**Background**
Schools and university clubs teach programming and control with micromouse contests, in which a small robot explores a maze by itself and then runs the best route. They need a ready-made maze-solving robot that a class can program, open up and understand. We expect to sell 400 a year.

**Goals**
- Drive through a standard maze of 180 mm cells, with walls 50 mm high and 12 mm thick, sensing the walls ahead and on both sides.
- Reach 1 m/s on straights.
- Move in increments of 0.5 mm or finer, so that a program can count its way through cells.
- Turn on the spot within a 150 mm circle.
- Run for 0.3 h on one charge.
- Let the user choose a run and read short messages without a computer.

**Constraints**
- At most 130 mm long, 100 mm wide and 110 mm high; at most 850 g.
- Floor panels may meet with a step of up to 1 mm. The robot must keep its drive across it.
- It is handled by students. It must survive a hand leaning on its top with 100 N, a thumb pressing a control with 50 N, and 180 N on its nose when it meets a wall at full speed.
- Indoor use, dry, at room temperature.
- Mechanical parts come apart with small screwdrivers and hexagon keys.
- Schools should pay about 450 euro, so parts and labour should stay under 250 euro.
- The maker is a small sheet-metal and electronics workshop. Tooling has to pay for itself over a few hundred robots, and one person assembles each robot at a bench.

The designer's answer:

**Counting millimetres without a sensor on the wheel**

The robot must know where it is to a fraction of a cell. Small DC gearmotors with encoders would be lighter, but they need encoders, gears and a control loop for each wheel. Stepper motors driving the wheels directly need none of these, which serves the 250 euro aim and is easier to teach. I accept their weight: 200 g each.

A car layout cannot turn on the spot, so I use two driven wheels on one line and steer by their difference. A 1.8 degree motor in half steps gives 400 steps a turn. With a 51.3 mm tyre that is 161.2 / 400 = 0.403 mm.

The motors are NEMA 17, 42 mm square, and they settle that wheel size. Half a motor (21), a gap of 0.25, the 1.2 plate and 3.2 under it put the axle 25.65 above the floor.

Motor length decides the width. Back to back, two motors 32 long fit between flanges 64.4 apart. The wheels and their clearances add 23.6, which makes 88. Motors 40 long would make 104 and break the 100 limit.

I plan with 750 g. To reach 1 m/s within two cells takes 1.4 m/s², about 1.05 N in all, or 13 N mm at each wheel. The motor holds 147 N mm, and I estimate 100 running. Holding torque gives 5.7 N at the tread, while a wheel carrying 3.7 N can pass on about that much at best, so from rest the tyre slips before the motor stalls. At 1 m/s the wheel turns at 372 rpm, a full step every 0.81 ms. At 14.4 V a winding of 2.8 mH needs about 0.2 ms to reach 1 A, so the current has time to build.

**Standing on two wheels, over floor joints**

Two wheels need support at both ends. A single caster would let the other end drop on braking or starting. Sprung casters would follow the floor better but add cost, so I fit two rigid 11 mm ball casters, 45 ahead of and behind the axle. If both touched, any bump would lift the tyres, so each ball hangs 0.7 above the floor with the body level. With one ball on a step, the tyres stay down until the other ball lands, at a step of 2 × 0.7 = 1.4. The price is that the body rocks 0.9 degrees either way.

That 0.7 has to be held. Motor screws in 3.6 holes allow 0.3 of movement each way, nearly half of it. I therefore let the motors' 22 mm pilots lie in 22.05 seats in the lower flanges, milled after folding from the face that the casters sit on.

**Two folded sheets and the motors between them**

A chassis milled from solid would be accurate but slow to make. Two folded sheets, one below and one above, are screwed to the motors' end faces and use the motors as the stiff core. Both are laser cut from 1.2 aluminium with two bends each, without special tooling. In steel the pair would weigh about 117 g instead of 40.

The grade is 5052-H32, folded on a 1.2 inside radius. Our workshop folds its harder grades on larger radii, and there is no room for those: the 1 mm chamfer on the motor's edge starts only 0.05 above the end of the bend.

A hand bends the plate most when a dip leaves the robot on its two balls and the hand leans on the display, whose middle lies 7 ahead of the axle. The front ball then takes 100 × 52 / 90 plus 4, about 61 N. The flanges end about 14 behind it: 61 × 14 = 854 N mm on a 64 × 1.2 section (15.4 mm³) is 56 MPa, against a yield of 193. Stress gathers at the flange ends, though, and I estimate first yield there at 123 N on the display's middle, which is 75 N on the ball. At the bezel's front edge, 19 ahead of the axle, 100 N already gives that: 100 × 64 / 90 plus 4.

The nose is a straight edge about 23 wide between its rounded corners, so a 180 N wall hit gives 180 / (23 × 1.2), under 7 MPa. It lies 6 ahead of the sensor board and meets the wall first.

With the robot on its wheels, the same hand, centred over the axle, puts 54 N on each. At the front bearing's edge, 7 from the tread's centre, the 5 mm shaft sees about 31 MPa.

**Batteries low, sensors below the wall tops**

Two packs of six 2/3 AAA NiMH cells give 14.4 V and 450 mAh. Laid on the upper frame, under the main board, they would cover the way up for the motors' leads. A further layer needs 10.7 for the pack, 1.5 for tape and 1.2 for a shelf, which takes the height from 97.1 to 110.5, over the limit. Standing ahead of and behind the motors, they use space that is already there, with their centres 20 above the floor. They are 62.2 wide between the flanges. Hook-and-loop tape holds them to the motors, and polyester film lies under them.

In half steps three of the four phases carry 1 A on average, which takes 3 × 1² × 3.15 = 9.5 W, and the logic takes at most 3 W. With losses and motion I allow 17 W, or 1.2 A. Over 0.3 h that is 360 mAh.

Wall sensors on the main board, 63.5 up, would look over the 50 mm walls. They get their own board, hung on plain 8 mm sleeves under the upper frame. Spacers with studs would need a 5.5 spanner. Instead a 16 mm screw passes through washer, board, sleeve and frame, 11.3 in all, and holds with 4.7 in the front spacer above. Six infrared emitters sit below it at 34.3 above the floor and six phototransistors above it at 42.7, looking forward, at 45 degrees and sideways. Black rubber mats between the emitters and the board keep stray light from passing through it.

**Three boards that fit a cell**

Main electronics and processor on one board 72 wide would be about 159 long, so they are stacked. The processor board plugs onto the main board by two keyed headers, and the 8 × 2 display plugs into the processor board. Each gap is 11, held by M2 spacers. Three large keys stand at the rear edge, clear of the upper boards.

The middle key, pressed with 50 N, loads the 50 span between spacers with 625 N mm. A strip 30 wide, less the key's two 1.8 holes, sees about 55 MPa, which the laminate carries easily.

**Wheels, wires and the order of work**

The wheels are turned 6061 with milled recesses; at 800 a year a casting die would not pay. A shoulder in the bore stops on the shaft's end and sets the track at 80.5. The tyres need only a small mould. Bonded on, they would not come off with hand tools, so they are stretched without glue into grooves 0.5 deep and 6 wide, turned in the rims. Rubber keeps its volume, so a tyre moulded 45 in the bore, 49.4 across and 6.1 wide should measure 51.3 on the groove's 47. A hole through tyre and rim lets a hexagon key reach the set screw.

Motor leads rise through ovals in the upper frame to plugs on the main board's front corners. The front pack's lead lies in an open notch, and both packs plug in under the rear edge. An eleven-wire cable joins the sensor board to the front edge. Each lead has 10 of travel for unplugging.

Assembly runs upward: casters, pads, motors and packs on the lower frame; the upper frame with the sensor board already hung; its motor screws before the wheels cover them; the wheels, each with its set screw started and its tyre on; then the main board and plugs, and last the processor board with the display. Four holes in the plate let a slim screwdriver reach the spacer screws above.

**Checked against the brief**

- Size: met, 114 × 88 × 97.
- Mass: met by estimate, 750 g.
- Turning circle: met, 131.5, set by the main board's rear corners.
- Increment: met, 0.403 mm.
- 1 mm floor step: not shown yet; limit 1.4 with the tyres at 51.3, but at 50.9 it would fall to 1.0, so fitted tyres have to be measured first.
- 1 m/s: to be tested; the running torque is an estimate.
- 0.3 h: to be tested; 360 of 450 mAh by calculation.
- Wall sensing: heights and directions suit the walls; range to be tested.
- Use without a computer: met, by the display and three keys.
- 100 N on top: to be tested after two changes; the lower frame's estimated margin is 23 N at the display's middle but nil at the bezel's front edge, so the flanges have to end nearer the balls, and the bought display's own strength is not known. The logic switch's lever stands 2 above the display, so a hand can meet it first; it needs a lever that ends below the bezel's top.
- 50 N on a key: to be tested; the board sees only 55 MPa, but the bought key's own strength is not known, nor is that of the two toggle switches. The robot also rocks onto its rear ball with 47 N, less than the 61 N above.
- 180 N on the nose: to be tested; straight compression of the plate is under 7 MPa, but the hit lies below the centre of mass and also throws the robot onto its front ball, perhaps harder than a hand does. That load has to be worked out against the plate's 75 N.
- Hand tools: met. Frames, motors, wheels, casters and boards come apart as asked, the sensor board's sleeves come free with its screws, and the tyres pull off by hand. The tyres' grip and final diameter have to be tested.
- Room temperature: not shown; the motors' 9.5 W warms the packs taped to them, whose thermostats open at 60 °C, so the packs' temperature after 0.3 h has to be calculated.
- Cost: not costed; parts, labour, charger and the tyre mould's share must be priced against the 250 euro before release. Steppers without encoders, folded sheet and unsprung casters serve it.

Some weak spots stay open. A 10 cm drop onto a caster can bend the plate's end upward. A dip of more than 1.8 degrees between two floor panels lifts the tyres. I still have to ask the buyer about drops and dips; if they matter, the plate must be stronger and the balls higher. A plain 17 V supply limited to 200 mA would have no cut-off except the packs' thermostats, so someone would have to watch it. That one I can't accept in a classroom, so the robot comes with a charger for twelve NiMH cells. It gives 200 mA for about three hours, with the battery switch off, and ends the charge at the cells' drop in voltage or, if it misses that, by its timer after 3.5 hours. Its cut-off has to be tested on these packs, and until then someone must watch it too. It adds cost. The front pack comes out only after the sensor board, so the packs are charged in place.

design.py (build123d, millimetres) builds the pieces and their assembly, and ends with product, the parts list, where each made piece names the folder of its shop programs. Its other words: bodies: what moves as one, the first standing still; joins: how the copies of a body hold; joints: a tree, each at 0 in the pose drawn; holds_by: the pair that keeps a setting, or hand, or load; rolls: how it runs on the floor; cables: drawn only; order: each copy with the way it comes from, and how far; show: about six seconds of the product at work; along: threaded on before the wire is fixed; yearly: how many are made in a year; spec: the ratings, loads, sizes and flows of such a product; drives: what moves each axis. Part 1 of 2:

FILE: design.py
"""Micromouse with two stepper-driven wheels, two ball casters and six infrared wall sensors.

+x is the robot's left, -y its front; the origin lies on the floor under the middle of the axle.
"""

import math

from build123d import *


EDGE_BREAK = 0.3
PLAY = 0.1  # where one part of a bought unit moves or lies in another

# Wheels
TYRE_D = 51.3
RIM_D = 48
TREAD = 7.5
OVERALL_W = 88
AXLE_Z = TYRE_D / 2
GROOVE_D = 47  # in the rim; the tyre is drawn as it sits there, stretched, and is moulded 45 in the bore, 49.4 across and 6.1 wide
TYRE_EDGE, TYRE_INSET = 0.4, 0.75
WEB_HOLES, WEB_HOLE_D, WEB_HOLE_PCD = 6, 10, 29
WEB_T, RECESS_D, HUB_D = 2, 44, 14  # recess in the outer face
HUB_END, HUB_VENT_D = 0.8, 3  # the bore ends in a shoulder, which stops on the shaft's end and so sets the track
SET_SCREW_Z, SET_SCREW_L = 4.5, 5  # from the wheel's inner face
KEY_HOLE_D, TYRE_KEY_HOLE_D = 3.8, 2  # through the rim for the shank of the DIN 371 tap and for the screw, through the tyre for the hexagon key
WHEEL_TURN = (53, 142)

# Stepper motors: NEMA 17 face
MOTOR_SQUARE, MOTOR_PITCH, PILOT_D, PILOT_H = 42, 31, 22, 2
MOTOR_L, FRONT_CAP_L, STACK_L = 32, 8, 15
CAP_CORNER, STACK_CORNER, CAP_EDGE = 4, 5.5, 1
SHAFT_D, SHAFT_PLAY = 5, 0.02
SHAFT_FLAT, SHAFT_FLAT_L, COLLAR_D = 0.5, 7, 7
MOTOR_THREAD_L = 4.5
ROTOR_D, ROTOR_TEETH, TOOTH_W, TOOTH_H, AIR_GAP = 23, 50, 0.6, 0.6, 0.1
MAGNET_D, MAGNET_L = 20, 2.6
POLES, POLE_W, POLE_TEETH, SHOE_R, SHOE_GAP, YOKE_R = 8, 3.6, 5, 13.2, 2, 17.8
COIL_T, COIL_END, COIL_GAP, CAP_HOLLOW = 3.2, 3.2, 0.3, 4
BEARING_D, BEARING_W, BEARING_BOSS_D = 16, 5, 20  # 625-ZZ
INNER_RING_D, OUTER_RING_BORE, BEARING_BALLS, BEARING_BALL_D = 8.5, 12.5, 7, 3
BEARING_LIP, WAVE_H, WAVE_BORE = 1, 0.5, 12.8
TIE_SCREW_L, TIE_HEAD_ROOM = 24, 2.6
OUTLET_W, OUTLET_L, OUTLET_PROUD = 10, 3.5, 1  # lead outlet

SHEET_T, BEND_R, BEND_K = 1.2, 1.2, 0.38
FRAME_INSIDE = 64.4
GROUND_CLEARANCE, DECK_Z = 3.2, 48.5  # the underside of the lower frame and the top of the upper one
PLATE_L, PLATE_W, PLATE_END, PLATE_SIDE, PLATE_CORNER = 114, 64, 25, 74, 2
FLANGE_ROOT = 62  # the lower flanges taper from here at 45 degrees
UPPER_BLANK_W = 85  # unfolded
LOWER_BLANK_W = 93  # its flanges reach up round the motors' pilots
PILOT_SEAT_D = PILOT_D + 0.05  # the pilots lie in these seats, which are milled after folding and fix the axle's height
CASTER_PITCH, CASTER_SEAT_D, CASTER_SCREW_PITCH = 90, 14, 19
POST_PITCH_X, POST_PITCH_Y = 50, 72
DRIVER_HOLE_D, DRIVER_HOLE_SINK = 4, 4.8
M3, M3_PITCH, M3_CLEAR, M3_WIDE = 3, 0.5, 3.4, 3.6
M2, M2_PITCH, M2_CLEAR = 2, 0.4, 2.2
EAR_W = 8
EAR_FLARE = 25  # degrees
DECK_L, DECK_WAIST, DECK_FILLET = 68, 62, 1.5  # upper frame: along its bends, and between its ears
MOTOR_OVAL = (22, 8)  # ways for the motors' leads and plugs
PACK_NOTCH_W, PACK_LEAD_Y = 8, 24.8  # the front pack's lead is laid into an open notch; the frame has one at each end

# Ball casters
BALL_D = 11
BALL_LIFT = 0.7  # over the floor with the body level, so that the tyres still bear with one ball on a 1 mm step
CASTER_FLANGE_D, CASTER_FLANGE_T = 22, 0.6
CASTER_LAND_D, CASTER_LAND_STEP, CASTER_DRAW_R = 17.8, 0.1, 1.2
CUP_BORE, RETAINER_MOUTH = 12.2, 10.2
CUP_D, CUP_H, CUP_ROOF, CUP_CORNER = 13.8, 10.6, 0.6, 1.5
RETAINER_Z, RACE_Z = 0.5, 4.5  # lower faces, from the seat
BED_BALL_D, BED_RINGS, BED_STEP, BALL_PLAY = 1, 4, 13, 0.03

# Screws: diameter, length, head diameter, head height
MOTOR_SCREW = (M3, 5, 5.6, 2.4)
BOARD_SCREW = (M3, 6, 5.6, 2.4)
SENSOR_SCREW = (M3, 16, 5.6, 2.4)  # through the sensor board, its sleeve and the upper frame into the board spacer
CASTER_SCREW = (M2, 3, 3, 0.8)
STACK_SCREW = (M2, 5, 4, 1.6)
WASHER_D, WASHER_BORE, WASHER_T = 7, 3.2, 0.5

# Spacers
POST_L, POST_AF = 15, 5.5
HANGER_L, HANGER_D = 8, 6  # plain sleeves between the upper frame and the sensor board
STACK_POST_AF, CPU_POST_INSET = 4, 3  # under the display and under the processor board's corners

# Battery packs: six 2/3 AAA cells in a row
CELLS, CELL_D, CELL_L, TAB_T, TAB_W, SLEEVE_T = 6, 10.3, 29, 0.3, 4, 0.2
TAPE_W, TAPE_H, TAPE_T = 24, 22, 1.5  # a patch on each side of each motor
TAPE_X, TAPE_Z = 13.5, 22
PROTECTOR_D, PROTECTOR_L = 2.4, 16  # resettable fuse and thermostat, in series with the cells
PAD_W, PAD_L, PAD_T, PAD_CORNER = 62, 12, 0.25, 2  # insulating film under each pack

# Boards
PCB_T, PCB_HOLE = 1.6, 3.2
MAIN_W, MAIN_REAR = 72, 55
MAIN_FRONT, MAIN_NOSE, MAIN_SHOULDER = -47.5, 67, -45
SENSOR_REAR, SENSOR_SHOULDER, SENSOR_SLANT = -28, -36.2, 35
SENSOR_FRONT = -51  # the base plate's nose meets a wall first
CPU_W, CPU_L = 70, 58
CPU_Y = 5

# Wall sensors in TO-18 cans
CAN_D, CAN_L, CAN_FLANGE_D, CAN_FLANGE_T, LENS_D, LENS_H = 4.7, 4.3, 5.4, 0.4, 4.4, 1.6
CAN_EDGE = 0.12
CAN_SET_BACK, CAN_AXIS = 1.5, 3.4  # base from the solder holes, axis from the board
LEAD_D, LEAD_BEND, LEAD_TAIL, LEAD_HOLE = 0.45, 0.7, 0.8, 0.7
EMITTER_PITCH, RECEIVER_PITCH = 2.54, 5.2
FORWARD_PAIR = (40.3, -29.6, 0)  # x, y and degrees outward from straight ahead
DIAGONAL_PAIR = (5.5, -43.5, 45)
SIDE_PAIR = (16.5, -44.5, 90)
MAT_T, MAT_SET_BACK, WING_MAT_W = 0.5, 1.6, 7.2
NOSE_MAT_W, NOSE_MAT_REAR = 63, -41  # over both
NOSE_MAT_GAP = 4
NOSE_MAT_NOTCH = 4.5  # clears the side pairs' solder joints

# Pin headers, 2.54 pitch
GRID, PIN, PIN_HOLE, PIN_TAIL = 2.54, 0.64, 1, 3
GRIP = 0.04  # a contact or a key cap is this much tighter than its pin, and a tyre than its groove
HEADER_BAR, HEADER_OUT, STRIP_H = 2.5, 6, 8.5
BUS_ROWS, ANALOGUE_ROWS, DISPLAY_ROWS, HEADER_X = 17, 8, 7, 31.75
BUS_KEY, ANALOGUE_KEY = 30, 11  # these pins are left out and their sockets plugged, so that the board seats one way only

# Lead plugs and their sockets, JST XH
XH_PITCH, XH_END, XH_T, XH_WALL, XH_PLAY = 2.5, 1.6, 4.2, 0.85, 0.1
XH_FLOOR, XH_DEPTH, XH_PIN_L, XH_PLUG_L, XH_KEY_W = 2, 5, 4, 7.7, 1
XH_REACH, XH_FOOT = 4.2, 1  # side entry: the floor ahead of the pins, and the feet under the shroud
MOTOR_WAYS, PACK_WAYS, SENSOR_WAYS = 6, 2, 11
MOTOR_SOCKET_AT = (25.5, -43.5)  # upright on the main board's front corners
PACK_SOCKET_AT = (12, 51)  # hanging under its rear edge
SENSOR_OUTLET_Y = -35
MOTOR_WIRE, PACK_WIRE, SENSOR_WIRE = 1.2, 1.3, 1
WIRE_BEND, WIRE_Z, UNPLUG = 3, 52.5, 10  # least radius in diameters, height of the runs over the deck, and a plug's way out

# Keys, switches and motor drivers
KEY_W, KEY_BODY_H, KEY_BUTTON_D, KEY_RIM_H, KEY_H, KEY_HEAD, KEY_TRAVEL = 12, 3.5, 6.8, 4.3, 7.3, 3.8, 0.3
KEY_LEGS, KEY_LEG_W, KEY_LEG_HOLE = (12.5, 5), 0.9, 1.2
KEY_BOSS_PITCH, KEY_BOSS_D, KEY_BOSS_HOLE = 9, 1.6, 1.8  # Omron B3F-4000 hole pattern
KEY_CAP_D, KEY_CAP_H, KEY_PITCH, KEY_Y = 11.5, 5.7, 15, 42
TOGGLE_BODY, TOGGLE_BUSH_D, TOGGLE_BUSH_H, TOGGLE_PIVOT_Z = (8.2, 5.1, 8.6), 5, 5.6, 11.5
LEVER_D, LEVER_L, LEVER_THROW = 2.4, 8, 12
BATTERY_SWITCH_AT, LOGIC_SWITCH_AT = (-30.5, 44), (-23.5, 30.5)
DRIVER_BODY, DRIVER_LIFT, DRIVER_HOLE_PITCH, DRIVER_HOLE_Z = (31, 4.8, 16), 2.5, 24.4, 13
DRIVER_PINS, DRIVER_PIN_PITCH, DRIVER_ROWS, DRIVER_AT = 18, 1.68, 4, (17.5, -28)

# Display, 8 characters x 2 lines
LCD_W, LCD_L, LCD_HOLES, LCD_HOLE_D, LCD_Y = 58, 32, (53, 27), 2.5, -7
LCD_BEZEL, LCD_VIEW, LCD_BEZEL_T, LCD_PIN_X = (44, 24, 4.8), (38, 16), 0.5, 25.4
LCD_CELL, LCD_CELL_PITCH, LCD_CHIP = (3, 5.6), (3.55, 5.95), (14, 1.5)

# Worked out
BEND_X = FRAME_INSIDE / 2 - BEND_R
BEND_ALLOWANCE = math.pi / 2 * (BEND_R + BEND_K * SHEET_T)
LOWER_FLANGE_H, UPPER_FLANGE_H = (w / 2 - BEND_X - BEND_ALLOWANCE + BEND_R + SHEET_T for w in (LOWER_BLANK_W, UPPER_BLANK_W))
LOWER_FLANGE_TOP, UPPER_FLANGE_TOP = (FLANGE_ROOT - (w - PLATE_W) for w in (LOWER_BLANK_W, UPPER_BLANK_W))
PILOT_SEAT_Z = AXLE_Z - GROUND_CLEARANCE
LOWER_HOLE_Z, UPPER_HOLE_Z = PILOT_SEAT_Z - MOTOR_PITCH / 2, DECK_Z - AXLE_Z - MOTOR_PITCH / 2
TYRE_W = TREAD - 2 * TYRE_INSET
BORE_L = TREAD - HUB_END
SHAFT_L = (OVERALL_W - FRAME_INSIDE) / 2 - HUB_END
STACK_END = FRONT_CAP_L + STACK_L
OUTLET_X = FRAME_INSIDE / 2 - STACK_END - OUTLET_L / 2
FRONT_BEARING_Z = PILOT_H - BEARING_LIP - BEARING_W
REAR_BEARING_Z = BEARING_LIP + WAVE_H - MOTOR_L
BALL_Z = BALL_D / 2 + BALL_LIFT - GROUND_CLEARANCE
PACK_Y = MOTOR_SQUARE / 2 + TAPE_T + CELL_D / 2 + SLEEVE_T
PACK_Z = GROUND_CLEARANCE + SHEET_T + PAD_T
PACK_H = CELL_L + 2 * (TAB_T + SLEEVE_T)
STACK_GAP = STRIP_H + HEADER_BAR
SENSOR_Z = DECK_Z - SHEET_T - HANGER_L - PCB_T
MAIN_Z = DECK_Z + POST_L
CPU_Z = MAIN_Z + PCB_T + STACK_GAP
LCD_Z = CPU_Z + PCB_T + STACK_GAP
POSTS = [(x * POST_PITCH_X / 2, y * POST_PITCH_Y / 2) for y in (-1, 1) for x in (1, -1)]  # the front pair first
DISPLAY_POSTS = [(-LCD_HOLES[0] / 2, LCD_Y + y * LCD_HOLES[1] / 2) for y in (-1, 1)]
CPU_POSTS = [(x * (CPU_W / 2 - CPU_POST_INSET), CPU_Y + y * (CPU_L / 2 - CPU_POST_INSET)) for y in (-1, 1) for x in (1, -1)]
UP, DOWN = (Align.CENTER, Align.CENTER, Align.MIN), (Align.CENTER, Align.CENTER, Align.MAX)
FLIP = Rot(0, 180, 0)
TYRE_KEY_SEAT = Location((0, 0, SET_SCREW_Z - TYRE_INSET), (-90, 0, 0))


def on_top(x, y, turn=0):
    """The seat of a part on a board's upper face."""
    return Location((x, y, PCB_T), (0, 0, turn))


def beneath(x, y, turn=0):
    """The seat of a part on a board's underside."""
    return Location((x, y, 0), (0, 0, turn)) * FLIP


def row(count, pitch):
    return [(k - (count - 1) / 2) * pitch for k in range(count)]


def header_pins(rows, key=None):
    """Two rows of pins, without the one whose number is the key."""
    pins = [(x, y) for y in row(rows, GRID) for x in row(2, GRID)]
    return [pin for number, pin in enumerate(pins, 1) if number != key]


def mating_pins(rows, key=None):
    """A header's pins, upside down, in the order of its socket's."""
    return [(-x, y) for x, y in header_pins(rows, key)]


def line_pins(count, pitch):
    return [(x, 0) for x in row(count, pitch)]


def holes(seats, pins):
    """Where the pins of parts on these seats pass through their board."""
    return [tuple((seat * Pos(*pin)).position)[:2] for seat in seats for pin in pins]


KEY_PINS = [(x, y) for y in row(2, KEY_LEGS[1]) for x in row(2, KEY_LEGS[0])]
KEY_BOSSES = [(0, y) for y in row(2, KEY_BOSS_PITCH)]
DISPLAY_PINS = [(x, -y) for x, y in header_pins(DISPLAY_ROWS)]  # 0802 module, read from the rear: pin 1 lies inboard at its lower left, pin 2 outboard of it
DRIVER_PIN_PLACES = [(x, DRIVER_ROWS / 2 * (1 if k % 2 else -1)) for k, x in enumerate(row(DRIVER_PINS, DRIVER_PIN_PITCH))]

# Seats on the boards; the left one of each two comes first
PAIRS = [(side * x, y, 180 + side * aim) for x, y, aim in (FORWARD_PAIR, DIAGONAL_PAIR, SIDE_PAIR) for side in (1, -1)]
EMITTER_SEATS = [beneath(*pair) for pair in PAIRS]
RECEIVER_SEATS = [on_top(*pair) for pair in PAIRS]
OUTLET_SEAT = on_top(0, SENSOR_OUTLET_Y)
MOTOR_SOCKET_SEATS = [on_top(side * MOTOR_SOCKET_AT[0], MOTOR_SOCKET_AT[1]) for side in (1, -1)]
PACK_SOCKET_SEATS = [beneath(side * PACK_SOCKET_AT[0], PACK_SOCKET_AT[1], 180) for side in (1, -1)]  # the front pack's first
SENSOR_SOCKET_SEAT = beneath(0, MAIN_FRONT + XH_REACH + XH_DEPTH, 180)  # its mouth is flush with the front edge
BUS_SEAT, ANALOGUE_SEAT, DISPLAY_SEAT = on_top(-HEADER_X, CPU_Y), on_top(HEADER_X, CPU_Y), on_top(LCD_PIN_X, LCD_Y)
BUS_HEADER_SEAT, ANALOGUE_HEADER_SEAT = beneath(-HEADER_X, CPU_Y), beneath(HEADER_X, CPU_Y)
KEY_SEATS = [on_top(-x, KEY_Y) for x in row(3, KEY_PITCH)]
DRIVER_SEATS = [on_top(side * DRIVER_AT[0], DRIVER_AT[1]) for side in (1, -1)]
BATTERY_SWITCH_SEAT, LOGIC_SWITCH_SEAT = on_top(*BATTERY_SWITCH_AT), on_top(*LOGIC_SWITCH_AT)
MATE = Pos(0, 0, STACK_GAP) * FLIP  # a header on its socket strip
TOP_ENTRY = Location((0, 0, XH_FLOOR))  # a plug in its socket
SIDE_ENTRY = Location((0, XH_REACH, XH_FOOT + XH_WALL + XH_T / 2), (-90, 0, 0))


# ---------------------------------------------------------------- frames

def bend_section(start, end):
    """The part of both bends between two angles from the web, seen along the robot."""
    with BuildSketch() as section:
        with Locations((BEND_X, BEND_R + SHEET_T)):
            Circle(BEND_R + SHEET_T)
            Circle(BEND_R, mode=Mode.SUBTRACT)
            rays = [Vector(0, -4 * SHEET_T).rotate(Axis.Z, angle) for angle in (start, end)]
            Polygon((0, 0), *rays, align=None, mode=Mode.INTERSECT)
        mirror(about=Plane.YZ)
    return section.sketch


def flanges(start, root, top, height, hole_z, hole_d):
    """Both flanges from an angle within their bends on, root long at the end of the bend and top long at the edge."""
    spring = BEND_R + SHEET_T
    with BuildPart() as pair:
        with BuildSketch(Plane.XZ):
            add(bend_section(start, 90))
            with Locations((0, (spring + height) / 2)):
                with GridLocations(FRAME_INSIDE + SHEET_T, 0, 2, 1):
                    Rectangle(SHEET_T, height - spring)
        extrude(amount=PLATE_L / 2, both=True)
        foot = root / 2 + spring * (root - top) / 2 / (height - spring)
        with BuildSketch(Plane.YZ) as side:
            Polygon((-foot, 0), (foot, 0), (top / 2, height), (-top / 2, height), align=None)
            fillet(side.vertices().group_by(Axis.Y)[-1], PLATE_CORNER)
            with Locations((0, hole_z)):
                with GridLocations(MOTOR_PITCH, 0, 2, 1):
                    Circle(hole_d / 2, mode=Mode.SUBTRACT)
        extrude(amount=FRAME_INSIDE, both=True, mode=Mode.INTERSECT)
    return pair.part


def plate_outline():
    """The eight-sided base plate."""
    with BuildSketch() as plate:
        half = [(PLATE_END / 2, -PLATE_L / 2), (PLATE_W / 2, -PLATE_SIDE / 2), (PLATE_W / 2, PLATE_SIDE / 2), (PLATE_END / 2, PLATE_L / 2)]
        Polygon(*half, *[(-x, -y) for x, y in half], align=None)
        ends = plate.vertices().group_by(Axis.Y)
        fillet(ends[0] + ends[-1], PLATE_CORNER)
    return plate.sketch


def make_lower_frame():
    lip = 90 * (PLATE_W / 2 - BEND_X) / BEND_ALLOWANCE  # the plate's long sides reach this far into the bend
    sides = flanges(lip, FLANGE_ROOT - 2 * (BEND_X + BEND_ALLOWANCE - PLATE_W / 2), LOWER_FLANGE_TOP, LOWER_FLANGE_H, LOWER_HOLE_Z, M3_WIDE)
    with BuildPart() as frame:
        with BuildSketch(Plane.XZ):
            Rectangle(2 * BEND_X, SHEET_T, align=(Align.CENTER, Align.MIN))
            add(bend_section(0, lip))
        extrude(amount=PLATE_L / 2, both=True)
        with BuildSketch():
            add(plate_outline())
            Rectangle(FRAME_INSIDE + 2 * SHEET_T, PLATE_SIDE)
        extrude(amount=LOWER_FLANGE_H, mode=Mode.INTERSECT)
        add(sides)
        with Locations(Location((0, 0, PILOT_SEAT_Z), (0, 90, 0))):
            Hole(PILOT_SEAT_D / 2)  # NEMA 17 pilot
        with GridLocations(0, CASTER_PITCH, 1, 2):
            Hole(CASTER_SEAT_D / 2)
        with GridLocations(CASTER_SCREW_PITCH, CASTER_PITCH, 2, 2):
            Hole(M2 / 2)  # tapped M2
        with Locations(*[Pos(x, y) * FLIP for x, y in POSTS]):  # a screwdriver reaches the spacers' screws through these
            CounterSinkHole(DRIVER_HOLE_D / 2, DRIVER_HOLE_SINK / 2, counter_sink_angle=90)
    return frame.part


def deck_outline():
    """The upper frame's web between its bends, with its four ears, two ovals and two notches."""
    x, y, r = POST_PITCH_X / 2, POST_PITCH_Y / 2, EAR_W / 2
    shoulder = Vector(x, y) + Vector(-r, 0).rotate(Axis.Z, -EAR_FLARE)  # the ear's inner side flares from here
    root = shoulder.X - (shoulder.Y - DECK_WAIST / 2) * math.tan(math.radians(EAR_FLARE))
    with BuildSketch() as deck:
        with BuildLine():
            Polyline(shoulder, (root, DECK_WAIST / 2), (BEND_X, DECK_WAIST / 2), (BEND_X, DECK_L / 2), (x + r, DECK_L / 2), (x + r, y))
            ThreePointArc((x + r, y), (x, y + r), shoulder)
        make_face()
        mirror(about=Plane.YZ)
        mirror(about=Plane.XZ)
        Rectangle(2 * BEND_X, DECK_WAIST)
        with GridLocations(0, DECK_WAIST, 1, 2):
            SlotCenterToCenter(DECK_WAIST - 2 * PACK_LEAD_Y, PACK_NOTCH_W, rotation=90, mode=Mode.SUBTRACT)
        rounded = [(root, DECK_WAIST / 2), (x + r, DECK_L / 2), (PACK_NOTCH_W / 2, DECK_WAIST / 2)]
        fillet([v for v in deck.vertices() if any(math.dist((abs(v.X), abs(v.Y)), corner) < 0.01 for corner in rounded)], DECK_FILLET)
        with Locations(*POSTS):
            Circle(M3_CLEAR / 2, mode=Mode.SUBTRACT)
        with GridLocations(2 * OUTLET_X, 0, 2, 1):
            SlotOverall(*MOTOR_OVAL, rotation=90, mode=Mode.SUBTRACT)
    return deck.sketch


def make_upper_frame():
    sides = flanges(0, DECK_L, UPPER_FLANGE_TOP, UPPER_FLANGE_H, UPPER_HOLE_Z, M3_WIDE)
    with BuildPart() as frame:
        add(sides)
        Box(2 * FRAME_INSIDE, DECK_L, UPPER_FLANGE_H, align=UP, mode=Mode.INTERSECT)
        extrude(deck_outline(), amount=SHEET_T, dir=(0, 0, 1))
    return frame.part


# ---------------------------------------------------------------- wheels

def make_wheel():
    with BuildPart() as wheel:
        Cylinder(RIM_D / 2, TREAD, align=UP)
        with BuildSketch(Plane.XY.offset(WEB_T)):
            Circle(RECESS_D / 2)
            Circle(HUB_D / 2, mode=Mode.SUBTRACT)
        extrude(amount=TREAD, mode=Mode.SUBTRACT)
        Cylinder(SHAFT_D / 2, BORE_L, align=UP, mode=Mode.SUBTRACT)
        Hole(HUB_VENT_D / 2)
        levels = wheel.edges().filter_by(GeomType.CIRCLE).group_by(Axis.Z)
        chamfer(levels[0] + levels[-1], EDGE_BREAK)
        with BuildSketch(Plane.XY.offset(TYRE_INSET)):
            Circle(TYRE_D / 2)
            Circle(GROOVE_D / 2, mode=Mode.SUBTRACT)
        extrude(amount=TYRE_W, mode=Mode.SUBTRACT)  # groove for the tyre
        with PolarLocations(WEB_HOLE_PCD / 2, WEB_HOLES):
            Hole(WEB_HOLE_D / 2)
        with Locations(Location((0, 0, SET_SCREW_Z), (-90, 0, 0))):
            Cylinder(M3 / 2, HUB_D, align=UP, mode=Mode.SUBTRACT)  # M3 for the set screw
            with Locations((0, 0, HUB_D)):
                Cylinder(KEY_HOLE_D / 2, RIM_D / 2, align=UP, mode=Mode.SUBTRACT)
    return wheel.part


def make_tyre():
    with BuildPart() as tyre:
        Cylinder(TYRE_D / 2, TYRE_W, align=UP)
        fillet(tyre.edges().filter_by(GeomType.CIRCLE), TYRE_EDGE)
        Hole((GROOVE_D - GRIP) / 2)
        with Locations(TYRE_KEY_SEAT):
            Cylinder(TYRE_KEY_HOLE_D / 2, TYRE_D, align=UP, mode=Mode.SUBTRACT)
    return tyre.part


# ---------------------------------------------------------------- stepper motor: its face is z = 0, the leads leave at -x

def motor_square(corner):
    with BuildSketch() as square:
        Rectangle(MOTOR_SQUARE, MOTOR_SQUARE)
        chamfer(square.vertices(), corner)
        with GridLocations(MOTOR_PITCH, MOTOR_PITCH, 2, 2):
            Circle(M3 / 2, mode=Mode.SUBTRACT)
    return square.sketch


def winding_room():
    with BuildSketch() as room:
        RegularPolygon(YOKE_R, POLES, major_radius=False, rotation=180 / POLES)
    return room.sketch


def make_motor_front_cap():
    with BuildPart() as cap:
        extrude(motor_square(CAP_CORNER), amount=FRONT_CAP_L, dir=(0, 0, -1))
        chamfer(cap.faces().sort_by(Axis.Z)[-1].outer_wire().edges(), CAP_EDGE)
        Cylinder(PILOT_D / 2, PILOT_H, align=UP)
        chamfer(cap.edges().group_by(Axis.Z)[-1], EDGE_BREAK)
        with BuildSketch(Plane.XY.offset(-FRONT_CAP_L)):
            add(winding_room())
        extrude(amount=CAP_HOLLOW, mode=Mode.SUBTRACT)
        with Locations((0, 0, FRONT_BEARING_Z)):
            Cylinder(BEARING_D / 2, BEARING_W, align=UP, mode=Mode.SUBTRACT)
        Hole(OUTER_RING_BORE / 2)
    return cap.part


def make_motor_rear_cap():
    with BuildPart() as cap:
        with BuildSketch(Plane.XY.offset(-MOTOR_L)):
            add(motor_square(CAP_CORNER))
        extrude(amount=MOTOR_L - STACK_END)
        chamfer(cap.faces().sort_by(Axis.Z)[0].outer_wire().edges(), CAP_EDGE)
        with BuildSketch(Plane.XY.offset(-STACK_END)):
            add(winding_room())
            Circle(BEARING_BOSS_D / 2, mode=Mode.SUBTRACT)
        extrude(amount=-CAP_HOLLOW, mode=Mode.SUBTRACT)
        with Locations((0, 0, -STACK_END)):
            Cylinder(ROTOR_D / 2, -STACK_END - REAR_BEARING_Z - BEARING_W, align=DOWN, mode=Mode.SUBTRACT)
            CounterBoreHole(INNER_RING_D / 2, BEARING_D / 2, MOTOR_L - STACK_END - BEARING_LIP)
        with Locations((-MOTOR_SQUARE / 2, 0, -STACK_END)):
            Box(MOTOR_SQUARE - 2 * YOKE_R, OUTLET_W, OUTLET_L, align=DOWN, mode=Mode.SUBTRACT)
        with Locations((0, 0, -MOTOR_L)):
            with GridLocations(MOTOR_PITCH, MOTOR_PITCH, 2, 2):
                Cylinder(M3, TIE_HEAD_ROOM, align=UP, mode=Mode.SUBTRACT)
    return cap.part


def make_motor_stator():
    bore = ROTOR_D / 2 + AIR_GAP
    with BuildSketch() as pole:
        Circle(SHOE_R)
        Circle(bore, mode=Mode.SUBTRACT)
        half = 180 / POLES - math.degrees(SHOE_GAP / 2 / bore)
        Polygon((0, 0), *[Vector(YOKE_R, 0).rotate(Axis.Z, angle) for angle in (-half, half)], align=None, mode=Mode.INTERSECT)
        with Locations(((bore + TOOTH_H + YOKE_R) / 2, 0)):
            Rectangle(YOKE_R - bore - TOOTH_H, POLE_W)
        with Locations(*[Rot(0, 0, angle) * Pos(bore, 0) for angle in row(POLE_TEETH - 1, 360 / ROTOR_TEETH)]):
            Rectangle(TOOTH_H, TOOTH_W, mode=Mode.SUBTRACT)
    with BuildPart() as stator:
        with BuildSketch(Plane.XY.offset(-STACK_END)):
            add(motor_square(STACK_CORNER))
            add(winding_room(), mode=Mode.SUBTRACT)
            with PolarLocations(0, POLES):
                add(pole.sketch)
        extrude(amount=STACK_L)
    return stator.part


def make_motor_coils():  # bifilar, centre tapped
    with BuildPart() as coil:
        with BuildSketch(Plane.YZ.offset(SHOE_R + COIL_GAP)):
            with Locations((0, -FRONT_CAP_L - STACK_L / 2)):
                RectangleRounded(POLE_W + 2 * COIL_T, STACK_L + 2 * COIL_END, COIL_T)
                Rectangle(POLE_W, STACK_L, mode=Mode.SUBTRACT)
        extrude(amount=YOKE_R - SHOE_R - 2 * COIL_GAP)
    with BuildPart() as coils:
        with PolarLocations(0, POLES):
            add(coil.part)
    return coils.part


def make_motor_outlet():
    with BuildPart() as outlet:
        with Locations((-MOTOR_SQUARE / 2 - OUTLET_PROUD, 0, -STACK_END)):
            Box(MOTOR_SQUARE / 2 - YOKE_R + OUTLET_PROUD, OUTLET_W, OUTLET_L, align=(Align.MIN, Align.CENTER, Align.MAX))
        chamfer(outlet.faces().sort_by(Axis.X)[0].edges(), EDGE_BREAK)
    return outlet.part


def make_motor_tie_screws():
    screw = make_pan_screw(M3, TIE_SCREW_L, *MOTOR_SCREW[2:])
    with BuildPart() as screws:
        with Locations(Pos(0, 0, TIE_HEAD_ROOM - MOTOR_L) * FLIP):
            with GridLocations(MOTOR_PITCH, MOTOR_PITCH, 2, 2):
                add(screw)
    return screws.part


def make_motor_shaft():
    with BuildPart() as shaft:
        with Locations((0, 0, REAR_BEARING_Z)):
            Cylinder((SHAFT_D - SHAFT_PLAY) / 2, SHAFT_L - REAR_BEARING_Z, align=UP)
        chamfer(shaft.edges().filter_by(GeomType.CIRCLE), EDGE_BREAK)
        with Locations((0, 0, REAR_BEARING_Z + BEARING_W)):
            Cylinder(COLLAR_D / 2, FRONT_BEARING_Z - REAR_BEARING_Z - BEARING_W, align=UP)
        with Locations((0, SHAFT_D / 2, SHAFT_L)):
            Box(SHAFT_D, 2 * SHAFT_FLAT, SHAFT_FLAT_L, align=DOWN, mode=Mode.SUBTRACT)
    return shaft.part


def make_motor_rotor():  # two toothed stacks, half a tooth apart
    with BuildPart() as rotor:
        length = (STACK_L - MAGNET_L) / 2
        for z, turn in ((-STACK_END, 0), (-FRONT_CAP_L - length, 180 / ROTOR_TEETH)):
            with BuildSketch(Plane.XY.offset(z)):
                Circle(ROTOR_D / 2)
                Circle(COLLAR_D / 2, mode=Mode.SUBTRACT)
                with PolarLocations(ROTOR_D / 2, ROTOR_TEETH, turn):
                    Rectangle(2 * TOOTH_H, math.pi * ROTOR_D / ROTOR_TEETH - TOOTH_W, mode=Mode.SUBTRACT)
            extrude(amount=length)
    return rotor.part


def make_motor_magnet():
    with BuildPart() as magnet:
        with Locations((0, 0, -FRONT_CAP_L - STACK_L / 2)):
            Cylinder(MAGNET_D / 2, MAGNET_L)
        Hole(COLLAR_D / 2)
    return magnet.part


def make_bearing_inner_ring():
    with BuildPart() as ring:
        Cylinder(INNER_RING_D / 2, BEARING_W, align=UP)
        Hole((SHAFT_D - SHAFT_PLAY) / 2)
        with Locations((0, 0, BEARING_W / 2)):
            Torus((INNER_RING_D + OUTER_RING_BORE) / 4, BEARING_BALL_D / 2 + BALL_PLAY, mode=Mode.SUBTRACT)
    return ring.part


def make_bearing_outer_ring():  # with its balls and both shields
    track = (INNER_RING_D + OUTER_RING_BORE) / 4
    with BuildPart() as ring:
        Cylinder(BEARING_D / 2, BEARING_W, align=UP)
        Hole(INNER_RING_D / 2 + PLAY)
        with Locations((0, 0, BEARING_W / 2)):
            Cylinder(OUTER_RING_BORE / 2, BEARING_W - 2 * EDGE_BREAK, mode=Mode.SUBTRACT)
            with PolarLocations(track, BEARING_BALLS):
                Sphere(BEARING_BALL_D / 2)
    return ring.part


def make_motor_wave_washer():
    with BuildPart() as washer:
        with Locations((0, 0, REAR_BEARING_Z)):
            Cylinder(BEARING_D / 2 - PLAY, WAVE_H, align=DOWN)
        Hole(WAVE_BORE / 2)
    return washer.part


# ---------------------------------------------------------------- ball caster: its flange seats on z = 0

def make_caster_housing():
    land = CASTER_LAND_STEP - CASTER_FLANGE_T
    with BuildPart() as housing:
        with BuildSketch(Plane.XZ) as section:
            Polygon((0, CUP_H), (0, CUP_H - CUP_ROOF), (CUP_BORE / 2, CUP_H - CUP_ROOF), (CUP_BORE / 2, land), (CASTER_LAND_D / 2 - CASTER_LAND_STEP, land),
                    (CASTER_LAND_D / 2, -CASTER_FLANGE_T), (CASTER_FLANGE_D / 2, -CASTER_FLANGE_T), (CASTER_FLANGE_D / 2, 0), (CUP_D / 2, 0), (CUP_D / 2, CUP_H), align=None)
            for corner, radius in (((CUP_BORE / 2, land), CASTER_DRAW_R), ((CUP_D / 2, CUP_H), CUP_CORNER), ((CASTER_FLANGE_D / 2, -CASTER_FLANGE_T), CASTER_FLANGE_T / 3)):
                fillet(section.vertices().sort_by_distance(corner)[0], radius)
        revolve(axis=Axis.Z)
        with GridLocations(CASTER_SCREW_PITCH, 0, 2, 1):
            Hole(M2_CLEAR / 2)
    return housing.part


def make_caster_race():  # hardened cup
    with BuildPart() as race:
        with Locations((0, 0, RACE_Z)):
            Cylinder(CUP_BORE / 2, CUP_H - CUP_ROOF - RACE_Z, align=UP)
        with Locations((0, 0, BALL_Z)):
            Sphere(BALL_D / 2 + BED_BALL_D + BALL_PLAY, mode=Mode.SUBTRACT)
    return race.part


def make_caster_bed():  # the small balls that carry the large one
    radius = (BALL_D + BED_BALL_D) / 2 + BALL_PLAY
    with BuildPart() as bed:
        for ring in range(BED_RINGS):
            lean = math.radians(ring * BED_STEP)
            with Locations((0, 0, BALL_Z + radius * math.cos(lean))):
                with PolarLocations(radius * math.sin(lean), max(6 * ring, 1)):
                    Sphere(BED_BALL_D / 2)
    return bed.part


def make_caster_retainer():
    with BuildPart() as retainer:
        with Locations((0, 0, RETAINER_Z)):
            Cylinder(CUP_BORE / 2, RACE_Z - RETAINER_Z, align=UP)
        Hole(RETAINER_MOUTH / 2)
        with Locations((0, 0, BALL_Z)):
            Sphere(BALL_D / 2 + 3 * BALL_PLAY, mode=Mode.SUBTRACT)
    return retainer.part


def make_caster_ball():
    with BuildPart() as ball:
        Sphere(BALL_D / 2)
    return ball.part


# ---------------------------------------------------------------- fasteners

def make_pan_screw(d, length, head_d, head_h):
    with BuildPart() as screw:
        Cylinder(head_d / 2, head_h, align=UP)
        fillet(screw.edges().group_by(Axis.Z)[-1], 0.55 * head_h)
        Cylinder(d / 2, length, align=DOWN)
        chamfer(screw.edges().group_by(Axis.Z)[0], 0.12 * d)
        for plane in (Plane.XZ, Plane.YZ):  # cross recess
            with BuildSketch(plane):
                Polygon((-0.3 * head_d, head_h), (-0.1 * head_d, head_h - 0.3 * head_d), (0.1 * head_d, head_h - 0.3 * head_d), (0.3 * head_d, head_h), align=None)
            extrude(amount=0.07 * head_d, both=True, mode=Mode.SUBTRACT)
    return screw.part


def make_set_screw():
    with BuildPart() as screw:
        Cylinder(M3 / 2, SET_SCREW_L, align=DOWN)
        chamfer(screw.edges().group_by(Axis.Z)[0], 0.12 * M3)
        with BuildSketch():
            RegularPolygon(M3 / 4, 6, major_radius=False)
        extrude(amount=-2, mode=Mode.SUBTRACT)
    return screw.part


def make_washer():
    with BuildPart() as washer:
        Cylinder(WASHER_D / 2, WASHER_T, align=UP)
        Hole(WASHER_BORE / 2)
    return washer.part


def make_spacer(d, length, across):
    with BuildPart() as spacer:
        Cylinder(0.59 * across, length, align=UP)
        chamfer(spacer.edges().filter_by(GeomType.CIRCLE), 0.08 * across)
        with BuildSketch():
            RegularPolygon(across / 2, 6, major_radius=False, rotation=30)
        extrude(amount=length, mode=Mode.INTERSECT)
        Cylinder(d / 2, length, align=UP, mode=Mode.SUBTRACT)
    return spacer.part


def make_hanger():
    with BuildPart() as hanger:
        Cylinder(HANGER_D / 2, HANGER_L, align=UP)
        Hole(WASHER_BORE / 2)
    return hanger.part


# ---------------------------------------------------------------- battery packs

def make_pack_cells():  # welded in series by nickel tabs
    with BuildPart() as cells:
        with Locations(*[(x, 0, SLEEVE_T + TAB_T) for x in row(CELLS, CELL_D)]):
            Cylinder((CELL_D - PLAY) / 2, CELL_L, align=UP)
        for k, x in enumerate(row(CELLS - 1, CELL_D)):
            with Locations((x, 0, SLEEVE_T + (TAB_T + CELL_L) * (k % 2))):
                Box(CELL_D + TAB_W, TAB_W, TAB_T, align=UP)
    return cells.part


def make_pack_protector():  # stuck into the groove between the two middle cells, whose heat it feels
    groove = math.sqrt((CELL_D - PLAY + PROTECTOR_D) ** 2 - CELL_D ** 2) / 2
    with BuildPart() as protector:
        with Locations((0, groove, PACK_H / 2)):
            Cylinder(PROTECTOR_D / 2, PROTECTOR_L)
        fillet(protector.edges().filter_by(GeomType.CIRCLE), EDGE_BREAK)
    return protector.part


def make_pack_sleeve():
    with BuildPart() as sleeve:
        with BuildSketch():
            SlotCenterToCenter((CELLS - 1) * CELL_D, CELL_D + 2 * SLEEVE_T)
        extrude(amount=PACK_H)
        fillet(sleeve.edges().group_by(Axis.Z)[0] + sleeve.edges().group_by(Axis.Z)[-1], 2 * SLEEVE_T)
        with BuildSketch(Plane.XY.offset(SLEEVE_T)):
            SlotCenterToCenter((CELLS - 1) * CELL_D, CELL_D)
        extrude(amount=PACK_H - 2 * SLEEVE_T, mode=Mode.SUBTRACT)
        with BuildSketch(Plane.XY.offset(PACK_H)):
            with Locations((0, PACK_Y - PACK_LEAD_Y)):
                SlotCenterToCenter(PACK_WIRE + PLAY, PACK_WIRE + PLAY)  # both leads leave here
        extrude(amount=-SLEEVE_T, mode=Mode.SUBTRACT)
    return sleeve.part


def make_pack_tape():  # both halves, closed
    with BuildPart() as tape:
        Box(TAPE_W, TAPE_T, TAPE_H)
    return tape.part


def pack_pad_outline():
    with BuildSketch() as pad:
        RectangleRounded(PAD_W, PAD_L, PAD_CORNER)
    return pad.sketch


def make_pack_pad():
    with BuildPart() as pad:
        extrude(pack_pad_outline(), amount=PAD_T, dir=(0, 0, 1))
    return pad.part


# ---------------------------------------------------------------- boards

def sensor_outline():
    nose = OVERALL_W / 2 - (SENSOR_SHOULDER - SENSOR_FRONT) / math.tan(math.radians(SENSOR_SLANT))
    half = [(nose, SENSOR_FRONT), (OVERALL_W / 2, SENSOR_SHOULDER), (OVERALL_W / 2, SENSOR_REAR)]
    return half + [(-x, y) for x, y in half[::-1]]


def main_outline():
    half = [(MAIN_NOSE / 2, MAIN_FRONT), (MAIN_W / 2, MAIN_SHOULDER), (MAIN_W / 2, MAIN_REAR)]
    return half + [(-x, y) for x, y in half[::-1]]


def processor_outline():
    half = [(CPU_W / 2, CPU_Y - CPU_L / 2), (CPU_W / 2, CPU_Y + CPU_L / 2)]
    return half + [(-x, y) for x, y in half[::-1]]


def bare_board(outline, *drills):
    with BuildPart() as board:
        with BuildSketch():
            Polygon(*outline, align=None)
            for d, places in drills:
                with Locations(*places):
                    Circle(d / 2, mode=Mode.SUBTRACT)
        extrude(amount=PCB_T)
    return board.part


def make_sensor_board():
    leads = holes(EMITTER_SEATS, line_pins(2, EMITTER_PITCH)) + holes(RECEIVER_SEATS, line_pins(2, RECEIVER_PITCH))
    return bare_board(sensor_outline(), (PCB_HOLE, POSTS[:2]), (LEAD_HOLE, leads), (PIN_HOLE, holes([OUTLET_SEAT], line_pins(SENSOR_WAYS, XH_PITCH))))


def make_main_board():
    pins = holes([BUS_SEAT], header_pins(BUS_ROWS)) + holes([ANALOGUE_SEAT], header_pins(ANALOGUE_ROWS))
    pins += holes(MOTOR_SOCKET_SEATS, line_pins(MOTOR_WAYS, XH_PITCH)) + holes(PACK_SOCKET_SEATS, line_pins(PACK_WAYS, XH_PITCH))
    pins += holes([SENSOR_SOCKET_SEAT], line_pins(SENSOR_WAYS, XH_PITCH)) + holes([BATTERY_SWITCH_SEAT], line_pins(3, GRID))
    pins += holes(DRIVER_SEATS, DRIVER_PIN_PLACES)
    return bare_board(main_outline(), (PCB_HOLE, POSTS), (M2_CLEAR, CPU_POSTS), (PIN_HOLE, pins),
                      (KEY_LEG_HOLE, holes(KEY_SEATS, KEY_PINS)), (KEY_BOSS_HOLE, holes(KEY_SEATS, KEY_BOSSES)))


def make_processor_board():
    pins = holes([BUS_HEADER_SEAT], mating_pins(BUS_ROWS)) + holes([ANALOGUE_HEADER_SEAT], mating_pins(ANALOGUE_ROWS))
    pins += holes([DISPLAY_SEAT], header_pins(DISPLAY_ROWS)) + holes([LOGIC_SWITCH_SEAT], line_pins(3, GRID))
    return bare_board(processor_outline(), (M2_CLEAR, DISPLAY_POSTS + CPU_POSTS), (PIN_HOLE, pins))


# ---------------------------------------------------------------- wall sensors: they look along +y from their solder holes

def can_plane(along):
    return Plane((0, CAN_SET_BACK + along, CAN_AXIS), x_dir=(1, 0, 0), z_dir=(0, 1, 0))


def make_sensor_can():
    with BuildPart() as can:
        with Locations(can_plane(CAN_FLANGE_T)):
            Cylinder(CAN_D / 2, CAN_L - CAN_FLANGE_T, align=UP)
        fillet(can.edges().group_by(Axis.Y)[-1], CAN_EDGE)
    return can.part


def make_sensor_lens():
    radius = (LENS_D ** 2 / 4 + LENS_H ** 2) / (2 * LENS_H)
    with BuildPart() as lens:
        with Locations(can_plane(CAN_L + LENS_H - radius)):
            Sphere(radius)
        split(bisect_by=can_plane(CAN_L))
    return lens.part


def make_sensor_base(pitch):
    """The can's base with both leads, formed to the pitch of their holes."""
    with BuildPart() as base:
        with Locations(can_plane(0)):
            Cylinder(CAN_FLANGE_D / 2, CAN_FLANGE_T, align=UP)
        for root, foot in zip(row(2, EMITTER_PITCH), row(2, pitch)):
            splay = [(foot, 0, CAN_AXIS / 3)] if pitch > EMITTER_PITCH else []
            with BuildLine() as lead:
                FilletPolyline((root, CAN_SET_BACK, CAN_AXIS), (root, 0, CAN_AXIS), *splay, (foot, 0, -PCB_T - LEAD_TAIL), radius=LEAD_BEND)
            with BuildSketch(can_plane(0)):
                with Locations((root, 0)):
                    Circle(LEAD_D / 2)
            sweep(path=lead.wire())
    return base.part


def wing_mat_outline():
    with BuildSketch() as mat:
        Polygon(*sensor_outline(), align=None)
        with Locations((FORWARD_PAIR[0], FORWARD_PAIR[1] - MAT_SET_BACK)):
            Rectangle(WING_MAT_W, -SENSOR_FRONT, align=(Align.CENTER, Align.MAX), mode=Mode.INTERSECT)
    return mat.sketch


def nose_mat_outline():
    diagonal = DIAGONAL_PAIR[0] - DIAGONAL_PAIR[1] + MAT_SET_BACK * math.sqrt(2)  # x - y along the edge ahead of the diagonal pair's joints
    x, y = SIDE_PAIR[0] + MAT_SET_BACK, SIDE_PAIR[1] - NOSE_MAT_NOTCH
    notch = [(diagonal + NOSE_MAT_REAR, NOSE_MAT_REAR), (x - NOSE_MAT_NOTCH, NOSE_MAT_REAR), (x - NOSE_MAT_NOTCH, y), (x, y), (x, NOSE_MAT_REAR)]
    tip = [(NOSE_MAT_GAP / 2, NOSE_MAT_GAP / 2 - diagonal), (NOSE_MAT_GAP / 2, SENSOR_FRONT)]
    with BuildSketch() as mat:
        Polygon((NOSE_MAT_W / 2, SENSOR_FRONT), (NOSE_MAT_W / 2, NOSE_MAT_REAR), *notch[::-1], *tip, align=None)
        Polygon(*sensor_outline(), align=None, mode=Mode.INTERSECT)
    return mat.sketch


def make_wing_mat():  # keeps a forward emitter's light out of the board
    with BuildPart() as mat:
        extrude(wing_mat_outline(), amount=MAT_T, dir=(0, 0, 1))
    return mat.part


def make_nose_mat():  # the same for the diagonal and the side emitter of one side
    with BuildPart() as mat:
        extrude(nose_mat_outline(), amount=MAT_T, dir=(0, 0, 1))
    return mat.part


# ---------------------------------------------------------------- connectors: the board's face is z = 0

def plug_width(ways):
    return (ways - 1) * XH_PITCH + 2 * XH_END


def make_socket(ways, entry):
    width = plug_width(ways)
    with BuildPart() as socket:
        with Locations(entry * Pos(0, 0, -XH_FLOOR)):
            Box(width + 2 * XH_WALL, XH_T + 2 * XH_WALL, XH_FLOOR + XH_DEPTH, align=UP)
        if entry is SIDE_ENTRY:
            with Locations(*[(x, -XH_FLOOR) for x in row(2, width + XH_WALL)]):
                Box(XH_WALL, XH_FLOOR + XH_REACH + XH_DEPTH, XH_FOOT + XH_FLOOR, align=(Align.CENTER, Align.MIN, Align.MIN))  # feet
        with Locations(entry):
            Box(width, XH_T, XH_DEPTH, align=UP, mode=Mode.SUBTRACT)
            with Locations(*[(x, -XH_T / 2) for x in row(2, (ways - 1) * XH_PITCH)]):
                Box(XH_KEY_W, 2 * XH_WALL, XH_DEPTH, align=UP, mode=Mode.SUBTRACT)  # keyways
            with Locations(*line_pins(ways, XH_PITCH)):
                Box(PIN, PIN, XH_PIN_L, align=UP)
                Box(PIN, PIN, entry.position.Y + PIN / 2, align=DOWN)
        with Locations(*[(x, 0, -PIN_TAIL) for x in row(ways, XH_PITCH)]):
            Box(PIN, PIN, PIN_TAIL + entry.position.Z, align=UP)
    return socket.part


def make_plug(ways):
    width = plug_width(ways)
    with BuildPart() as plug:
        Box(width - XH_PLAY, XH_T - XH_PLAY, XH_PLUG_L, align=UP)
        chamfer(plug.edges().group_by(Axis.Z)[0], EDGE_BREAK)
        with Locations(*[(x, -XH_T / 2, XH_END) for x in row(2, (ways - 1) * XH_PITCH)]):
            Box(XH_KEY_W - XH_PLAY, 2 * XH_WALL, XH_PLUG_L - XH_END, align=UP)  # keys
        with Locations((0, 0, XH_PLUG_L)):
            Box(width + 2 * XH_WALL, XH_T - XH_PLAY, XH_WALL, align=DOWN)  # finger grip
        with Locations(*line_pins(ways, XH_PITCH)):
            Box(PIN - GRIP, PIN - GRIP, XH_DEPTH, align=UP, mode=Mode.SUBTRACT)  # the contacts grip the pins here
    return plug.part


def make_strip(rows, key=None):
    with BuildPart() as strip:
        Box(2 * GRID, rows * GRID, STRIP_H, align=UP)
        with Locations(*header_pins(rows)):
            Box(PIN - GRIP, PIN - GRIP, STRIP_H - HEADER_OUT, align=UP, mode=Mode.SUBTRACT)
        with Locations(*[(x, y, STRIP_H) for x, y in header_pins(rows, key)]):
            Box(PIN - GRIP, PIN - GRIP, HEADER_OUT, align=DOWN, mode=Mode.SUBTRACT)  # the contacts grip the pins here
    return strip.part


def make_strip_tails(rows):
    with BuildPart() as tails:
        with Locations(*[(x, y, -PIN_TAIL) for x, y in header_pins(rows)]):
            Box(PIN, PIN, PIN_TAIL + STRIP_H - HEADER_OUT, align=UP)
    return tails.part


def make_header_bar(rows):
    with BuildPart() as bar:
        Box(2 * GRID, rows * GRID, HEADER_BAR, align=UP)
        with Locations(*header_pins(rows)):
            Box(PIN - GRIP, PIN - GRIP, HEADER_BAR, align=UP, mode=Mode.SUBTRACT)
    return bar.part


def make_header_pins(rows, key=None):
    with BuildPart() as pins:
        with Locations(*[(x, y, -PIN_TAIL) for x, y in mating_pins(rows, key)]):
            Box(PIN, PIN, PIN_TAIL + HEADER_BAR + HEADER_OUT, align=UP)
    return pins.part


# ---------------------------------------------------------------- keys, switches, drivers and display

def make_key_body():
    with BuildPart() as body:
        Box(KEY_W, KEY_W, KEY_BODY_H, align=UP)
        with Locations((0, 0, KEY_BODY_H)):
            Hole(KEY_BUTTON_D / 2 + PLAY, KEY_RIM_H - KEY_BODY_H + KEY_TRAVEL)
        with Locations(*[(x, y, -PIN_TAIL) for x, y in KEY_PINS]):
            Box(PIN, KEY_LEG_W, PIN_TAIL + KEY_BODY_H / 2, align=UP)
        with Locations(*KEY_BOSSES):
            Cylinder(KEY_BOSS_D / 2, PCB_T, align=DOWN)
    return body.part

def make_key_button():
    with BuildPart() as button:
        with Locations((0, 0, KEY_RIM_H)):
            Cylinder(KEY_BUTTON_D / 2, 2 * (KEY_RIM_H - KEY_BODY_H), align=DOWN)
            Box(KEY_HEAD, KEY_HEAD, KEY_H - KEY_RIM_H, align=UP)
    return button.part


def make_key_cap():
    with BuildPart() as cap:
        with Locations((0, 0, KEY_RIM_H)):
            Cylinder(KEY_CAP_D / 2, KEY_CAP_H, align=UP)
            fillet(cap.edges().group_by(Axis.Z)[-1], 1)
            Box(KEY_HEAD - GRIP, KEY_HEAD - GRIP, KEY_H - KEY_RIM_H, align=UP, mode=Mode.SUBTRACT)
    return cap.part


def make_toggle_body():
    with BuildPart() as body:
        Box(*TOGGLE_BODY, align=UP)
        with Locations((0, 0, TOGGLE_BODY[2])):
            Cylinder(TOGGLE_BUSH_D / 2, TOGGLE_BUSH_H, align=UP)
        with Locations((0, 0, TOGGLE_PIVOT_Z)):
            Sphere(LEVER_D / 2 + PLAY, mode=Mode.SUBTRACT)
            Cone(LEVER_D / 2, TOGGLE_BUSH_D / 2 - PIN, TOGGLE_BODY[2] + TOGGLE_BUSH_H - TOGGLE_PIVOT_Z, align=UP, mode=Mode.SUBTRACT)
        with Locations(*line_pins(3, GRID)):
            Box(PIN, PIN, PIN_TAIL, align=DOWN)
    return body.part


def make_toggle_lever():
    with BuildPart() as lever:
        Sphere(LEVER_D / 2)
        Cone(0.4 * LEVER_D, LEVER_D / 2, LEVER_L, align=UP)
        fillet(lever.edges().group_by(Axis.Z)[-1], LEVER_D / 3)
    return lever.part


def make_driver_body():
    with BuildPart() as body:
        with Locations((0, 0, DRIVER_LIFT)):
            Box(*DRIVER_BODY, align=UP)
        chamfer(body.edges().filter_by(Axis.Y).group_by(Axis.Z)[-1], 1)
        with Locations(*[Location((x, 0, DRIVER_LIFT + DRIVER_HOLE_Z), (90, 0, 0)) for x in row(2, DRIVER_HOLE_PITCH)]):
            Hole(PCB_HOLE / 2)
    return body.part


def make_driver_pins():
    with BuildPart() as pins:
        with Locations(*[(x, y, DRIVER_LIFT) for x, y in DRIVER_PIN_PLACES]):
            Box(PIN, PIN, DRIVER_LIFT + PIN_TAIL, align=DOWN)
    return pins.part


def make_display_board():
    with BuildPart() as board:
        Box(LCD_W, LCD_L, PCB_T, align=UP)
        with GridLocations(*LCD_HOLES, 2, 2):
            Hole(LCD_HOLE_D / 2)
        with Locations(*[(LCD_PIN_X + x, y) for x, y in header_pins(DISPLAY_ROWS)]):
            Hole(PIN_HOLE / 2)
        Cylinder(LCD_CHIP[0] / 2, LCD_CHIP[1], align=DOWN)  # the controller under its drop of resin
    return board.part


def make_display_bezel():
    with BuildPart() as bezel:
        with Locations((0, 0, PCB_T)):
            Box(*LCD_BEZEL, align=UP)
            chamfer(bezel.edges().group_by(Axis.Z)[-1], EDGE_BREAK)
            Box(LCD_BEZEL[0] - 2 * LCD_BEZEL_T, LCD_BEZEL[1] - 2 * LCD_BEZEL_T, LCD_BEZEL[2] - LCD_BEZEL_T, align=UP, mode=Mode.SUBTRACT)
            Box(*LCD_VIEW, LCD_BEZEL[2], align=UP, mode=Mode.SUBTRACT)
    return bezel.part


def make_display_glass():
    with BuildPart() as glass:
        with Locations((0, 0, PCB_T)):
            Box(LCD_BEZEL[0] - 2 * LCD_BEZEL_T, LCD_BEZEL[1] - 2 * LCD_BEZEL_T, LCD_BEZEL[2] - LCD_BEZEL_T, align=UP)
        with BuildSketch(glass.faces().sort_by(Axis.Z)[-1]):
            with GridLocations(*LCD_CELL_PITCH, 8, 2):
                Rectangle(*LCD_CELL)
        extrude(amount=LCD_BEZEL_T / 2)  # fields of dots
    return glass.part


# ---------------------------------------------------------------- places

SENSOR, MAIN, CPU, LCD = Pos(0, 0, SENSOR_Z), Pos(0, 0, MAIN_Z), Pos(0, 0, CPU_Z), Pos(0, LCD_Y, LCD_Z)
MOTORS = [Rot(0, 0, turn) * Location((FRAME_INSIDE / 2, 0, AXLE_Z), (0, 90, 0)) for turn in (0, 180)]
ROTORS = [motor * Rot(0, 0, turn) for motor, turn in zip(MOTORS, WHEEL_TURN)]
WHEELS = [rotor * Pos(0, 0, SHAFT_L - BORE_L) for rotor in ROTORS]
BEARING_SEATS = [Pos(0, 0, FRONT_BEARING_Z), Pos(0, 0, REAR_BEARING_Z)]
SET_SCREW_SEAT = Location((0, SHAFT_D / 2 - SHAFT_FLAT + SET_SCREW_L, SET_SCREW_Z), (-90, 0, 0))
MOTOR_SCREWS = [motor * Pos(level * MOTOR_PITCH / 2, y, SHEET_T) for level in (1, -1) for motor in MOTORS for y in row(2, MOTOR_PITCH)]  # the lower four first
CASTERS = [Pos(0, y, GROUND_CLEARANCE) for y in row(2, CASTER_PITCH)]
PACKS = [Rot(0, 0, turn) * Pos(0, -PACK_Y, PACK_Z) for turn in (0, 180)]
TAPES = [Pos(x, y, TAPE_Z) for y in row(2, MOTOR_SQUARE + TAPE_T) for x in (TAPE_X, -TAPE_X)]
WASHERS = [Pos(x, y, SENSOR_Z if y < 0 else DECK_Z - SHEET_T) * FLIP for x, y in POSTS]
TOGGLES = [MAIN * BATTERY_SWITCH_SEAT, CPU * LOGIC_SWITCH_SEAT]
MOTOR_PLUGS = [MAIN * seat * TOP_ENTRY for seat in MOTOR_SOCKET_SEATS]
PACK_PLUGS = [MAIN * seat * TOP_ENTRY for seat in PACK_SOCKET_SEATS]
SENSOR_PLUGS = [SENSOR * OUTLET_SEAT * TOP_ENTRY, MAIN * SENSOR_SOCKET_SEAT * SIDE_ENTRY]

if __name__ == "__main__":
    lower_frame, upper_frame, wheel, tyre = make_lower_frame(), make_upper_frame(), make_wheel(), make_tyre()
    front_cap, rear_cap, stator, coils = make_motor_front_cap(), make_motor_rear_cap(), make_motor_stator(), make_motor_coils()
    outlet, tie_screws, wave_washer = make_motor_outlet(), make_motor_tie_screws(), make_motor_wave_washer()
    shaft, rotor, magnet = make_motor_shaft(), make_motor_rotor(), make_motor_magnet()
    inner_ring, outer_ring = make_bearing_inner_ring(), make_bearing_outer_ring()
    housing, race, bed, retainer, ball = make_caster_housing(), make_caster_race(), make_caster_bed(), make_caster_retainer(), make_caster_ball()
    motor_screw, board_screw, sensor_screw, caster_screw, stack_screw = (
        make_pan_screw(*size) for size in (MOTOR_SCREW, BOARD_SCREW, SENSOR_SCREW, CASTER_SCREW, STACK_SCREW))
    set_screw, washer = make_set_screw(), make_washer()
    post, hanger, stack_post = make_spacer(M3, POST_L, POST_AF), make_hanger(), make_spacer(M2, STACK_GAP, STACK_POST_AF)
    cells, protector, sleeve, tape, pad = make_pack_cells(), make_pack_protector(), make_pack_sleeve(), make_pack_tape(), make_pack_pad()
    can, lens, emitter_base, receiver_base = make_sensor_can(), make_sensor_lens(), make_sensor_base(EMITTER_PITCH), make_sensor_base(RECEIVER_PITCH)
    wing_mat, nose_mat = make_wing_mat(), make_nose_mat()
    motor_socket, pack_socket = make_socket(MOTOR_WAYS, TOP_ENTRY), make_socket(PACK_WAYS, TOP_ENTRY)
    motor_plug, pack_plug, sensor_plug = make_plug(MOTOR_WAYS), make_plug(PACK_WAYS), make_plug(SENSOR_WAYS)
    key_body, key_button, key_cap = make_key_body(), make_key_button(), make_key_cap()
    toggle_body, toggle_lever, driver_body, driver_pins = make_toggle_body(), make_toggle_lever(), make_driver_body(), make_driver_pins()

    assembly = Compound(children=[
        Pos(0, 0, GROUND_CLEARANCE) * lower_frame,  # Lower frame-1
